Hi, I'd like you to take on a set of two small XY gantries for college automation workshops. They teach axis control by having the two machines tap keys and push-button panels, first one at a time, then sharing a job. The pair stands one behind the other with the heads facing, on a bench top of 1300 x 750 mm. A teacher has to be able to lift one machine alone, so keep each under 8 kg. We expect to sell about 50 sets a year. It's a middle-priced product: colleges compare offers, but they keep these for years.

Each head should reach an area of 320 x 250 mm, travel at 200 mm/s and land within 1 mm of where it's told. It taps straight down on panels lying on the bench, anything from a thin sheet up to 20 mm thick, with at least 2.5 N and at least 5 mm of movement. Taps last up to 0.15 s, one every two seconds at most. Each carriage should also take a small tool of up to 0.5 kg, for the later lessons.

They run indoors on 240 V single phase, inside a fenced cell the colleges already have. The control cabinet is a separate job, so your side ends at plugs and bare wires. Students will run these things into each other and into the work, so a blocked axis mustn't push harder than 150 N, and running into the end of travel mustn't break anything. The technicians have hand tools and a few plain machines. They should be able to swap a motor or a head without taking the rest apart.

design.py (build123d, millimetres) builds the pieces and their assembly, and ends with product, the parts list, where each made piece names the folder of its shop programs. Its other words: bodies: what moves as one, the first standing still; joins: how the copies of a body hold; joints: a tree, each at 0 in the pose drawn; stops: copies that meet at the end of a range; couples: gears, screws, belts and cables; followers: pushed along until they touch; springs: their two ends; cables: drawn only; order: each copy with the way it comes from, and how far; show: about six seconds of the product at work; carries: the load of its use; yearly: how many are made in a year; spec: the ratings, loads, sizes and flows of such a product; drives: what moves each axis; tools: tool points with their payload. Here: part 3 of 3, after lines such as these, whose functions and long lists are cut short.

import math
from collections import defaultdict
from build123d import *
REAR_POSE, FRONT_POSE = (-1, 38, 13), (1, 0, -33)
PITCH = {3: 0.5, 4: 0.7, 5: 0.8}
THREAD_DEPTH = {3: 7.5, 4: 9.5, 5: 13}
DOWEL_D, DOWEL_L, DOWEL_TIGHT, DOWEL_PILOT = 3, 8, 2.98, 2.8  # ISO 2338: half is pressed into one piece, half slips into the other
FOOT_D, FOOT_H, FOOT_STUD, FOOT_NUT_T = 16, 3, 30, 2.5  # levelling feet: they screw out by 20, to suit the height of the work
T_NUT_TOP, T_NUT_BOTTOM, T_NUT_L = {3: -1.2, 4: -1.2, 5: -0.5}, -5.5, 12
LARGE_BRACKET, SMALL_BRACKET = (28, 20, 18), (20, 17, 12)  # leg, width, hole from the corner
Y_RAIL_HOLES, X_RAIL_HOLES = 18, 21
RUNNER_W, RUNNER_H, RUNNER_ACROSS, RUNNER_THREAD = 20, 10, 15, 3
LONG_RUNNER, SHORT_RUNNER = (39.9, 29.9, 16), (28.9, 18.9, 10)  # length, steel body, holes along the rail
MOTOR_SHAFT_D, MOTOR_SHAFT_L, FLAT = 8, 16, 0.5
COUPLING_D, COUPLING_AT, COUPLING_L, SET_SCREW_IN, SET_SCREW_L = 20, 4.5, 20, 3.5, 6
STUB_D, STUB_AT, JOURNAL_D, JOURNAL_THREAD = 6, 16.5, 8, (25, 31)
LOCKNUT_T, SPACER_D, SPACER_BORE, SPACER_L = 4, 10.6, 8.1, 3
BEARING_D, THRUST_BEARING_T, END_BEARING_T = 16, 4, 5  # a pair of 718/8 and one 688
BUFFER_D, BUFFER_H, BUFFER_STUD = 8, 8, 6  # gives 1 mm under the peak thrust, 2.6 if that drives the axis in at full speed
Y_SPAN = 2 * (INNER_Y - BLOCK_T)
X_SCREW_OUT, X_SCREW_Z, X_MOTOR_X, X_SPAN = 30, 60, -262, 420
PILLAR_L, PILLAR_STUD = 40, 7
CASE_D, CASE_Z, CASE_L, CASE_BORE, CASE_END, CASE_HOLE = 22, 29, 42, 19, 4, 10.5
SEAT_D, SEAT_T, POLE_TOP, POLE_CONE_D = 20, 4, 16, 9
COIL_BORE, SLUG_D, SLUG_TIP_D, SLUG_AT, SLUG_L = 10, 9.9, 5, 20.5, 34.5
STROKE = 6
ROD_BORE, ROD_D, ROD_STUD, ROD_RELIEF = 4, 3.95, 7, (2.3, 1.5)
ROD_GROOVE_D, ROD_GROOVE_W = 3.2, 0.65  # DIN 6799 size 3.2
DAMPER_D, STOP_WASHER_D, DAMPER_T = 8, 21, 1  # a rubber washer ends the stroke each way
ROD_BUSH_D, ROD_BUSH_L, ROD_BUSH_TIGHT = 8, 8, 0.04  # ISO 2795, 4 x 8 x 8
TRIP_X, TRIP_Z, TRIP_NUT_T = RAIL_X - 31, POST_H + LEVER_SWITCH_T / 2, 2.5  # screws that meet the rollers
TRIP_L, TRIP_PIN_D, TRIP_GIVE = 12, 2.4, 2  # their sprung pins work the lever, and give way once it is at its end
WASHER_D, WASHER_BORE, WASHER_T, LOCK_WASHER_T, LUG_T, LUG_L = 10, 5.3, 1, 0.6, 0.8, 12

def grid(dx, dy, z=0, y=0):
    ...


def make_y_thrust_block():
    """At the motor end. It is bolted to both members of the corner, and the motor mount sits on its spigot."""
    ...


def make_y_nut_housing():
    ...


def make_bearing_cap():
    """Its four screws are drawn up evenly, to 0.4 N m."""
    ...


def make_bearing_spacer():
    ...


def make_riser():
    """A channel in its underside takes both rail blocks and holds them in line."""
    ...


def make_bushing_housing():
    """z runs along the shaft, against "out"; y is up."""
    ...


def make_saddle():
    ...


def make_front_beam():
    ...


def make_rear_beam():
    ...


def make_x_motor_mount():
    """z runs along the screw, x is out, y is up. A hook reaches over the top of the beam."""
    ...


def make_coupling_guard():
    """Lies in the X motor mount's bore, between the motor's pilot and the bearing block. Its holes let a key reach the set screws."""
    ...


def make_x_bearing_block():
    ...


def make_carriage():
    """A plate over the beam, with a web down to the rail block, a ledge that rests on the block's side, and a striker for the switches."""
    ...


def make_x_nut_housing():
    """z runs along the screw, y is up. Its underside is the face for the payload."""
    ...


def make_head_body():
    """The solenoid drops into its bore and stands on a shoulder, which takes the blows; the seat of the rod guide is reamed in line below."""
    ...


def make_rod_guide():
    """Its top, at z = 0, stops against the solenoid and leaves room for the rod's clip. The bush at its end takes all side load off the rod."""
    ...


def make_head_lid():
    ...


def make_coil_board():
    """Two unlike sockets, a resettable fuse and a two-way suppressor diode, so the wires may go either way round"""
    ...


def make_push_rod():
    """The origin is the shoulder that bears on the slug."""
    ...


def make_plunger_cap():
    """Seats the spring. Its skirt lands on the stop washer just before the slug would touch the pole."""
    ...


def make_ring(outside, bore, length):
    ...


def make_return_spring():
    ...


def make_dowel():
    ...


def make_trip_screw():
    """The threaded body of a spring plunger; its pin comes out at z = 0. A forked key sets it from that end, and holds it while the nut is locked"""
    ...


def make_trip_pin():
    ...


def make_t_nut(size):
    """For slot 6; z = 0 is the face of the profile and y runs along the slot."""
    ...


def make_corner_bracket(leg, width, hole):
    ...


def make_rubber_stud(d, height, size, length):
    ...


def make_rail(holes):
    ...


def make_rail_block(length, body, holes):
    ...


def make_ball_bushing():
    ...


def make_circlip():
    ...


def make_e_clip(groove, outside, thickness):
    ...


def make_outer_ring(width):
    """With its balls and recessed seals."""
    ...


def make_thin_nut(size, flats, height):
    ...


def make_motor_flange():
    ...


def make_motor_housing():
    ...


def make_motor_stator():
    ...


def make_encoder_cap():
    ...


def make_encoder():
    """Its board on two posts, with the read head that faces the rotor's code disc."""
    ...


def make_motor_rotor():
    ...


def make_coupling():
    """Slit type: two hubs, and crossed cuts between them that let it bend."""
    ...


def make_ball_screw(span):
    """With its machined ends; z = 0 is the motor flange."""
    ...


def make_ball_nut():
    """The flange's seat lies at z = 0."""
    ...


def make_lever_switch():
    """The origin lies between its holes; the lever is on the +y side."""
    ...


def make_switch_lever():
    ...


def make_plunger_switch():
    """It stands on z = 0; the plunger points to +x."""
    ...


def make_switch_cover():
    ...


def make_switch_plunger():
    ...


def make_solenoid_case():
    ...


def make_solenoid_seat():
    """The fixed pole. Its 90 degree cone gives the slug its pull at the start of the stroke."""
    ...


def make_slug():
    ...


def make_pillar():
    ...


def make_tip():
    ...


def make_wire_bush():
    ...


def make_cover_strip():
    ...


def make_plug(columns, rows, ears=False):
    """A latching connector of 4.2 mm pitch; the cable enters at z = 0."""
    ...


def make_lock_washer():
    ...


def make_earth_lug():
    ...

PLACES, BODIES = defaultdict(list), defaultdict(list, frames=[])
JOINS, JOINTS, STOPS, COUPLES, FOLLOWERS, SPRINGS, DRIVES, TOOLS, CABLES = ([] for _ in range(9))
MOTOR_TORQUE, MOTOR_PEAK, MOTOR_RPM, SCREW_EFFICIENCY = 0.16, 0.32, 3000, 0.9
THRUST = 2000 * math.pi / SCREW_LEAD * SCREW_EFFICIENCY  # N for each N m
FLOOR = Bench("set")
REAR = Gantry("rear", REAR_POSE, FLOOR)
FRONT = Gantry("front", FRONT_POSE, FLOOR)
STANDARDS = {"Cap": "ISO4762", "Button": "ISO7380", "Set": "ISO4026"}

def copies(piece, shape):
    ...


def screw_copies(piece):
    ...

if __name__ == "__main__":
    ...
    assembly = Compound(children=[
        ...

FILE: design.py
        *copies("Y thrust block", make_y_thrust_block()),  # Y thrust block
        *copies("Y nut housing", make_y_nut_housing()),  # Y nut housing
        *copies("Bearing cap", make_bearing_cap()),  # Bearing cap
        *copies("Bearing spacer", make_bearing_spacer()),  # Bearing spacer
        *copies("Riser", make_riser()),  # Riser
        *copies("Bushing housing", make_bushing_housing()),  # Bushing housing

        *copies("Saddle", make_saddle()),  # Saddle
        *copies("Front beam", make_front_beam()),  # Front beam
        *copies("Rear beam", make_rear_beam()),  # Rear beam
        *copies("X motor mount", make_x_motor_mount()),  # X motor mount
        *copies("X bearing block", make_x_bearing_block()),  # X bearing block
        *copies("Coupling guard", make_coupling_guard()),  # Coupling guard
        *copies("Carriage", make_carriage()),  # Carriage
        *copies("X nut housing", make_x_nut_housing()),  # X nut housing
        *copies("Head body", make_head_body()),  # Head body
        *copies("Rod guide", make_rod_guide()),  # Rod guide
        *copies("Head lid", make_head_lid()),  # Head lid
        *copies("Coil board", make_coil_board()),  # Coil board
        *copies("Solenoid case", make_solenoid_case()),  # Solenoid case
        *copies("Solenoid seat", make_solenoid_seat()),  # Solenoid seat
        *copies("Slug", make_slug()),  # Slug
        *copies("Push rod", make_push_rod()),  # Push rod
        *copies("Plunger cap", make_plunger_cap()),  # Plunger cap
        *copies("Return spring", make_return_spring()),  # Return spring
        *copies("Coil", make_ring(CASE_BORE - 0.2, COIL_BORE, CASE_L - CASE_END - SEAT_T)),  # Coil
        *copies("Damper washer", make_ring(DAMPER_D, ROD_BORE, DAMPER_T)),  # Damper washer
        *copies("Stop washer", make_ring(STOP_WASHER_D, CASE_HOLE, DAMPER_T)),  # Stop washer
        *copies("Rod bush", make_ring(ROD_BUSH_D + ROD_BUSH_TIGHT, ROD_BORE, ROD_BUSH_L)),  # Rod bush
        *copies("Rod clip", make_e_clip(ROD_GROOVE_D, 7, 0.6)),  # Rod clip
        *copies("Rubber tip", make_tip()),  # Rubber tip
        *copies("Pillar", make_pillar()),  # Pillar
        *copies("Servo flange", make_motor_flange()),  # Servo flange
        *copies("Servo housing", make_motor_housing()),  # Servo housing
        *copies("Servo stator", make_motor_stator()),  # Servo stator
        *copies("Servo bearing", make_ring(BEARING_D, MOTOR_SHAFT_D + 0.04, END_BEARING_T)),  # Servo bearing
        *copies("Encoder", make_encoder()),  # Encoder
        *copies("Encoder cap", make_encoder_cap()),  # Encoder cap
        *copies("Servo rotor", make_motor_rotor()),  # Servo rotor
        *copies("Coupling", make_coupling()),  # Coupling
        *copies("Y ball screw", make_ball_screw(Y_SPAN)),  # Y ball screw
        *copies("X ball screw", make_ball_screw(X_SPAN)),  # X ball screw
        *copies("Ball nut", make_ball_nut()),  # Ball nut
        *copies("Thrust bearing outer ring", make_outer_ring(THRUST_BEARING_T)),  # Thrust bearing outer ring
        *copies("Thrust bearing inner ring", make_ring(SPACER_D, JOURNAL_D, THRUST_BEARING_T)),  # Thrust bearing inner ring
        *copies("End bearing outer ring", make_outer_ring(END_BEARING_T)),  # End bearing outer ring
        *copies("End bearing inner ring", make_ring(SPACER_D, JOURNAL_D, END_BEARING_T)),  # End bearing inner ring
        *copies("Locknut", make_thin_nut(JOURNAL_D, 13, LOCKNUT_T)),  # Locknut
        *copies("Trip screw", make_trip_screw()),  # Trip screw
        *copies("Trip pin", make_trip_pin()),  # Trip pin
        *copies("Trip nut", make_thin_nut(5, 8, TRIP_NUT_T)),  # Trip nut
        *copies("Dowel", make_dowel()),  # Dowel
        *copies("Screw clip", make_e_clip(6, 12, 0.7)),  # Screw clip
        *copies("Y rail", make_rail(Y_RAIL_HOLES)),  # Y rail
        *copies("X rail", make_rail(X_RAIL_HOLES)),  # X rail
        *copies("Rail block", make_rail_block(*LONG_RUNNER)),  # Rail block
        *copies("Short rail block", make_rail_block(*SHORT_RUNNER)),  # Short rail block
        *copies("Ball bushing", make_ball_bushing()),  # Ball bushing
        *copies("Circlip", make_circlip()),  # Circlip
        *copies("Buffer", make_rubber_stud(BUFFER_D, BUFFER_H, 3, BUFFER_STUD)),  # Buffer
        *copies("Foot", make_rubber_stud(FOOT_D, FOOT_H, 5, FOOT_STUD)),  # Foot
        *copies("Foot nut", make_thin_nut(5, 8, FOOT_NUT_T)),  # Foot nut
        *copies("Large corner bracket", make_corner_bracket(*LARGE_BRACKET)),  # Large corner bracket
        *copies("Small corner bracket", make_corner_bracket(*SMALL_BRACKET)),  # Small corner bracket
        *copies("Y limit switch", make_lever_switch()),  # Y limit switch
        *copies("Switch lever", make_switch_lever()),  # Switch lever
        *copies("X limit switch", make_plunger_switch()),  # X limit switch
        *copies("Switch cover", make_switch_cover()),  # Switch cover
        *copies("Switch plunger", make_switch_plunger()),  # Switch plunger
        *copies("Motor plug", make_plug(2, 2)),  # Motor plug
        *copies("Encoder plug", make_plug(3, 3)),  # Encoder plug
        *copies("Switch socket", make_plug(3, 2, ears=True)),  # Switch socket
        *copies("Cover strip", make_cover_strip()),  # Cover strip
        *copies("Wire grommet", make_wire_bush()),  # Wire grommet
        *copies("Washer", make_ring(WASHER_D, WASHER_BORE, WASHER_T)),  # Washer
        *copies("Earth lug", make_earth_lug()),  # Earth lug
        *copies("Toothed lock washer", make_lock_washer()),  # Toothed lock washer
        *copies("T-nut M3", make_t_nut(3)),  # T-nut M3
        *copies("T-nut M4", make_t_nut(4)),  # T-nut M4
        *copies("T-nut M5", make_t_nut(5)),  # T-nut M5
        *screw_copies("Cap screw M3x5"),  # Cap screw M3x5
        *screw_copies("Cap screw M3x8"),  # Cap screw M3x8
        *screw_copies("Cap screw M3x12"),  # Cap screw M3x12
        *screw_copies("Cap screw M3x20"),  # Cap screw M3x20
        *screw_copies("Cap screw M4x10"),  # Cap screw M4x10
        *screw_copies("Cap screw M4x12"),  # Cap screw M4x12
        *screw_copies("Cap screw M4x20"),  # Cap screw M4x20
        *screw_copies("Cap screw M4x25"),  # Cap screw M4x25
        *screw_copies("Cap screw M5x10"),  # Cap screw M5x10
        *screw_copies("Cap screw M5x16"),  # Cap screw M5x16
        *screw_copies("Cap screw M5x40"),  # Cap screw M5x40
        *screw_copies("Cap screw M5x50"),  # Cap screw M5x50
        *screw_copies("Button screw M3x8"),  # Button screw M3x8
        *screw_copies("Button screw M4x10"),  # Button screw M4x10
        *screw_copies("Button screw M4x12"),  # Button screw M4x12
        *screw_copies("Button screw M4x25"),  # Button screw M4x25
        *screw_copies("Button screw M5x8"),  # Button screw M5x8
        *screw_copies("Button screw M5x12"),  # Button screw M5x12
        *screw_copies("Set screw M3x6"),  # Set screw M3x6
        *screw_copies("Set screw M4x10"),  # Set screw M4x10
    ])


def thread(size, start, end, male=False, pitch=None):
    return {"male": male, "d": size, "pitch": pitch or PITCH[size], "from": list(start), "to": list(end)}


def made(material, finish, *names, **more):
    return {name: {"folder": name.lower().replace(" ", "_"), "material": material, "finish": finish, **more} for name in names}


def bought(name, material, finish, grams, *threads, **more):
    return {"bought": name, "material": material, "finish": finish, "grams": grams, **({"threads": list(threads)} if threads else {}), **more}


def runner_threads(runner):
    return [thread(3, (x, y, RUNNER_H), (x, y, RUNNER_H - RUNNER_THREAD)) for x, y, _ in grid(runner[2], RUNNER_ACROSS)]


def press_at(rear, front, seconds):
    """Both gantries run to a place (carriage, beam) and strike there once."""
    gantries, move = (REAR, FRONT), {}
    for gantry, (x, y) in zip(gantries, (rear, front)):
        move |= {gantry.x_axis: x - gantry.head_x, gantry.y_axis: y - gantry.face}
    return [{"move": move, "seconds": seconds}, *[{"move": {f"{g.name} head": depth for g in gantries}, "seconds": 0.15} for depth in (STROKE, 0)]]


SERVO = "AC servo motor 220 V 50 W, 0.16 N m, 3000 rpm, 40 mm flange, short shaft, 2500-line encoder"
BALL_SCREW = "rolled ball screw 1004 with miniature flanged nut 24 x 28 and machined ends"
SOLENOID = "tubular push solenoid 22 x 42, 24 V 24 W at 10% duty, 5 N over 6 mm"
X_GUIDE, Y_GUIDE = "miniature linear guide MGN9H, rail and block", "miniature linear guide MGN9C, rail and two blocks"
TRIP_SCREW = "spring plunger M5 x 12, slotted at both ends, pin stroke 2 mm, 6 to 17 N"
THRUST_BEARING = "angular contact ball bearing 718/8, 8 x 16 x 4, matched back to back"
LEVER_SWITCH = "limit switch Z-15GW2 with sprung roller lever, 250 V 15 A"
PLUNGER_SWITCH = "prewired limit switch with sprung plunger and clear terminal cover, trips after 1 mm of 8, 250 V 5 A"
LOCKNUT_THREAD = thread(JOURNAL_D, (0, 0, JOURNAL_THREAD[0]), (0, 0, JOURNAL_THREAD[1]), male=True, pitch=1)
BLACK_SCREWS = ("Button screw M4x25", "Cap screw M5x50", "Cap screw M3x12", "Cap screw M3x20", "Set screw M3x6", "Set screw M4x10")

product = {
    "name": "XY linear axis gantry, set of two",
    "yearly": 50,
    "pieces": {
        **made("aluminium 6063-T6", "aluminium", "Long member", "Side member", "Leg"),  # the profile is bought anodised
        **made("aluminium 6061-T6", "aluminium", "Shaft block", "End block", "Switch post", "Y motor mount", "Y bearing block", "Y thrust block", "Y nut housing",
               "Riser", "Bushing housing", "Saddle", "Front beam", "Rear beam", "X motor mount", "X bearing block", "Carriage", "X nut housing"),
        **made("aluminium 6061-T6", "black anodised", "Head body", "Rod guide"),
        **made("aluminium 5052-H32", "black anodised", "Head lid"),
        **made("hardened shaft steel", "steel", "Guide shaft"),
        **made("structural steel S355", "blackened steel", "Bearing cap"),
        **made("PC", "clear", "Coupling guard"),
        **made("free-cutting steel 11SMnPb30", "blackened steel", "Bearing spacer"),
        **made("stainless steel 303", "stainless steel", "Push rod", threads=[thread(3, (0, 0, ROD_RELIEF[1]), (0, 0, ROD_STUD), male=True)]),
        **made("stainless steel 303", "stainless steel", "Plunger cap"),
        **made("spring steel", "steel", "Return spring"),
        **made("FR4", "green plastic", "Coil board"),
        "Solenoid case": bought(SOLENOID, "steel", "nickel", 36),
        "Coil": bought(SOLENOID, "copper", "copper", 32),
        "Solenoid seat": bought(SOLENOID, "steel", "nickel", 15),
        "Slug": bought(SOLENOID, "steel", "nickel", 18, thread(3, (0, 0, 0), (0, 0, THREAD_DEPTH[3])), thread(4, (0, 0, SLUG_L), (0, 0, SLUG_L - THREAD_DEPTH[4]))),
        "Damper washer": bought("rubber washer 4 x 8 x 1", "rubber NBR", "black rubber", 0.1),
        "Stop washer": bought("rubber washer 10.5 x 21 x 1", "rubber NBR", "black rubber", 0.3),
        "Rod bush": bought("oiled sintered bronze bush ISO 2795 4 x 8 x 8", "sintered bronze", "bronze", 2),
        "Rod clip": {"bought": "DIN6799 3.2"},
        "Rubber tip": bought("rubber end cap for 4 mm rod", "rubber NBR", "black rubber", 0.4),
        "Pillar": bought("hex pillar M3 x 40, male and female", "brass", "brass", 7,
                         thread(3, (0, 0, 0), (0, 0, -PILLAR_STUD), male=True), thread(3, (0, 0, PILLAR_L), (0, 0, PILLAR_L - PILLAR_STUD))),
        "Servo flange": bought(SERVO, "aluminium", "dark grey paint", 26),
        "Servo housing": bought(SERVO, "aluminium", "black paint", 68),
        "Servo stator": bought(SERVO, "copper", "copper", 115),
        "Servo rotor": bought(SERVO, "steel", "steel", 63),
        "Servo bearing": bought(SERVO, "bearing steel 100Cr6", "steel", 4),
        "Encoder": bought(SERVO, "FR4", "green plastic", 8),
        "Encoder cap": bought(SERVO, "PBT-GF30 V0", "black plastic", 32),
        "Coupling": bought("flexible slit coupling 20 x 20, bores 8 and 6", "aluminium", "aluminium", 14,
                           thread(3, (COUPLING_D / 2, 0, SET_SCREW_IN), (MOTOR_SHAFT_D / 2, 0, SET_SCREW_IN)),
                           thread(3, (COUPLING_D / 2, 0, COUPLING_L - SET_SCREW_IN), (STUB_D / 2, 0, COUPLING_L - SET_SCREW_IN))),
        "Y ball screw": bought(BALL_SCREW, "steel", "steel", 235, LOCKNUT_THREAD),
        "X ball screw": bought(BALL_SCREW, "steel", "steel", 240, LOCKNUT_THREAD),
        "Ball nut": bought(BALL_SCREW, "steel", "steel", 95),
        "Thrust bearing outer ring": bought(THRUST_BEARING, "bearing steel 100Cr6", "steel", 2),
        "Thrust bearing inner ring": bought(THRUST_BEARING, "bearing steel 100Cr6", "steel", 1),
        "End bearing outer ring": {"bought": "BEARING 688"},
        "End bearing inner ring": {"bought": "BEARING 688"},
        "Locknut": {"bought": "ISO4035 M8x1"},
        "Trip screw": bought(TRIP_SCREW, "steel", "blackened steel", 1.3, thread(5, (0, 0, 0), (0, 0, -TRIP_L), male=True)),
        "Trip pin": bought(TRIP_SCREW, "steel", "steel", 0.2),
        "Trip nut": {"bought": "ISO4035 M5", "finish": "stainless steel"},
        "Foot nut": {"bought": "ISO4035 M5", "finish": "stainless steel"},
        "Dowel": {"bought": f"ISO2338 {DOWEL_D}x{DOWEL_L}"},
        "Screw clip": {"bought": "DIN6799 6"},
        "Y rail": bought(Y_GUIDE, "steel", "steel", 135),
        "Short rail block": bought(Y_GUIDE, "steel", "steel", 16, *runner_threads(SHORT_RUNNER)),
        "X rail": bought(X_GUIDE, "steel", "steel", 158),
        "Rail block": bought(X_GUIDE, "steel", "steel", 26, *runner_threads(LONG_RUNNER)),
        "Ball bushing": bought("linear ball bushing LM10LUU", "steel", "steel", 62),
        "Circlip": bought("internal circlip DIN 472 20 x 1", "spring steel", "blackened steel", 0.8, flexible=True),
        "Buffer": bought("polyurethane buffer 8 x 8, 95 Shore A, with M3 steel stud", "TPU", "black rubber", 1,
                         thread(3, (0, 0, 0), (0, 0, -BUFFER_STUD), male=True)),
        "Foot": bought("rubber levelling foot 16 x 3 with M5 x 30 steel stud", "rubber NR", "black rubber", 6, thread(5, (0, 0, 0), (0, 0, -FOOT_STUD), male=True)),
        "Large corner bracket": bought("die-cast corner bracket 28 x 28 x 20 for slot 6", "aluminium A380", "aluminium", 12),
        "Small corner bracket": bought("die-cast corner bracket 20 x 20 x 17 for slot 6", "aluminium A380", "aluminium", 7),
        "Y limit switch": bought(LEVER_SWITCH, "bakelite", "black plastic", 32),
        "Switch lever": bought(LEVER_SWITCH, "stainless steel 304", "stainless steel", 5),
        "X limit switch": bought(PLUNGER_SWITCH, "PBT-GF30", "black plastic", 30),
        "Switch cover": bought(PLUNGER_SWITCH, "PC", "clear", 2),
        "Switch plunger": bought(PLUNGER_SWITCH, "stainless steel 304", "stainless steel", 3),
        "Motor plug": bought("latching cable plug, 4 poles, 600 V 9 A", "PA6", "white plastic", 3),
        "Encoder plug": bought("latching cable plug, 9 poles", "PA6", "black plastic", 5),
        "Switch socket": bought("latching socket with screw-down ears, 6 poles", "PA6", "white plastic", 5),
        "Cover strip": bought("rubber strip 4.5 x 1.4, cut to length", "rubber EPDM", "light grey plastic", 3),
        "Wire grommet": bought("rubber strain relief grommet 5 x 8 for two wires of 1.4", "rubber NBR", "black rubber", 0.2),
        "Washer": {"bought": "ISO7089 M5"},
        "Earth lug": bought("crimp ring terminal M5", "copper", "tin", 1),
        "Toothed lock washer": bought("toothed lock washer DIN 6797 A 5.3", "spring steel", "zinc steel", 0.2),
        **{f"T-nut M{size}": bought(f"T-slot nut M{size} with spring ball, for slot 6", "steel", "zinc steel", 2.4, thread(size, (0, 0, top), (0, 0, T_NUT_BOTTOM)))
           for size, top in T_NUT_TOP.items()},
        **{name: {"bought": f"{STANDARDS[name.split()[0]]} {name.split()[2]}", "finish": "blackened steel" if name in BLACK_SCREWS else "stainless steel"}
           for name in PLACES if name.split()[0] in STANDARDS},
        "Cap screw M3x8": {"bought": "ISO4762 M3x8 12.9", "finish": "zinc flake steel"},  # tightened to 2 N m, as their grip on rail and blocks keeps the beam square
    },
    "bodies": BODIES,
    "joins": JOINS,  # all threads but those of feet, earth and trip screws also take medium threadlocker (dry on the set screws)
    "joints": JOINTS,  # X and Y range from buffer to buffer; the switches trip 4 and 2.3 mm sooner
    "stops": STOPS,
    "couples": COUPLES,
    "followers": FOLLOWERS,
    "springs": SPRINGS,
    # The servo drives are set to S-shaped ramps of 250 ms, which the slender beam needs to settle, and stop a blocked axis at 100 N.
    # They brake at rated torque when a limit switch opens, and never give more than the motor's peak of twice that.
    "drives": DRIVES,  # the solenoid gives its 5 N in pulses, a tenth of the time, and more as its gap closes
    "tools": TOOLS,
    # The drives and the controller stand in a cabinet of their own; a gantry's leads end at its plugs, the head's wires bare. For one gantry:
    #   240 V single phase, 6 A breaker, filter, contactor: two servo drives. The latching stop button drops the contactor, and so must the opening of the cell's gate.
    #   Each drive, three phases of 220 V, 0.4 A rated and 0.8 A peak, and earth: Motor plug, 4 x 0.5 mm2, X or Y motor. No brakes.
    #   Each drive's encoder port, 5 V 0.2 A: Encoder plug, shielded lead, X or Y encoder.
    #   24 V 2.5 A supply: four inputs of 7 mA, through the Switch sockets on frame and beam, two cores to each normally closed limit switch.
    #   The same 24 V, after the contactor, through a transistor output, 80 V 1 A: blue wires, either way round; Coil board; coil.
    #   Its fuse holds 0.35 A, so it passes pulses of a tenth of the time (0.32 A rms), and opens within seconds if the output sticks.
    #   Earth: one pole of each Switch socket, to the lug on the frame and the lug on the beam.
    "cables": CABLES,
    "carries": [{"on": [gantry.striker], "newtons": 10} for gantry in (REAR, FRONT)],
    "order": FLOOR.steps,
    "show": [*press_at((-120, 110), (90, -100), 1.1), *press_at((-120, -70), (90, 80), 1.4), *press_at((100, -70), (-130, 80), 1.7),
             *press_at(REAR_POSE[:0:-1], FRONT_POSE[:0:-1], 1)],
    "spec": {"grams": 12000, "volts": 240, "watts": 250,
             "loads": [{"joint": axis, "newtons": round(MOTOR_PEAK * THRUST)} for gantry in (REAR, FRONT) for axis in (gantry.x_axis, gantry.y_axis)]},
}
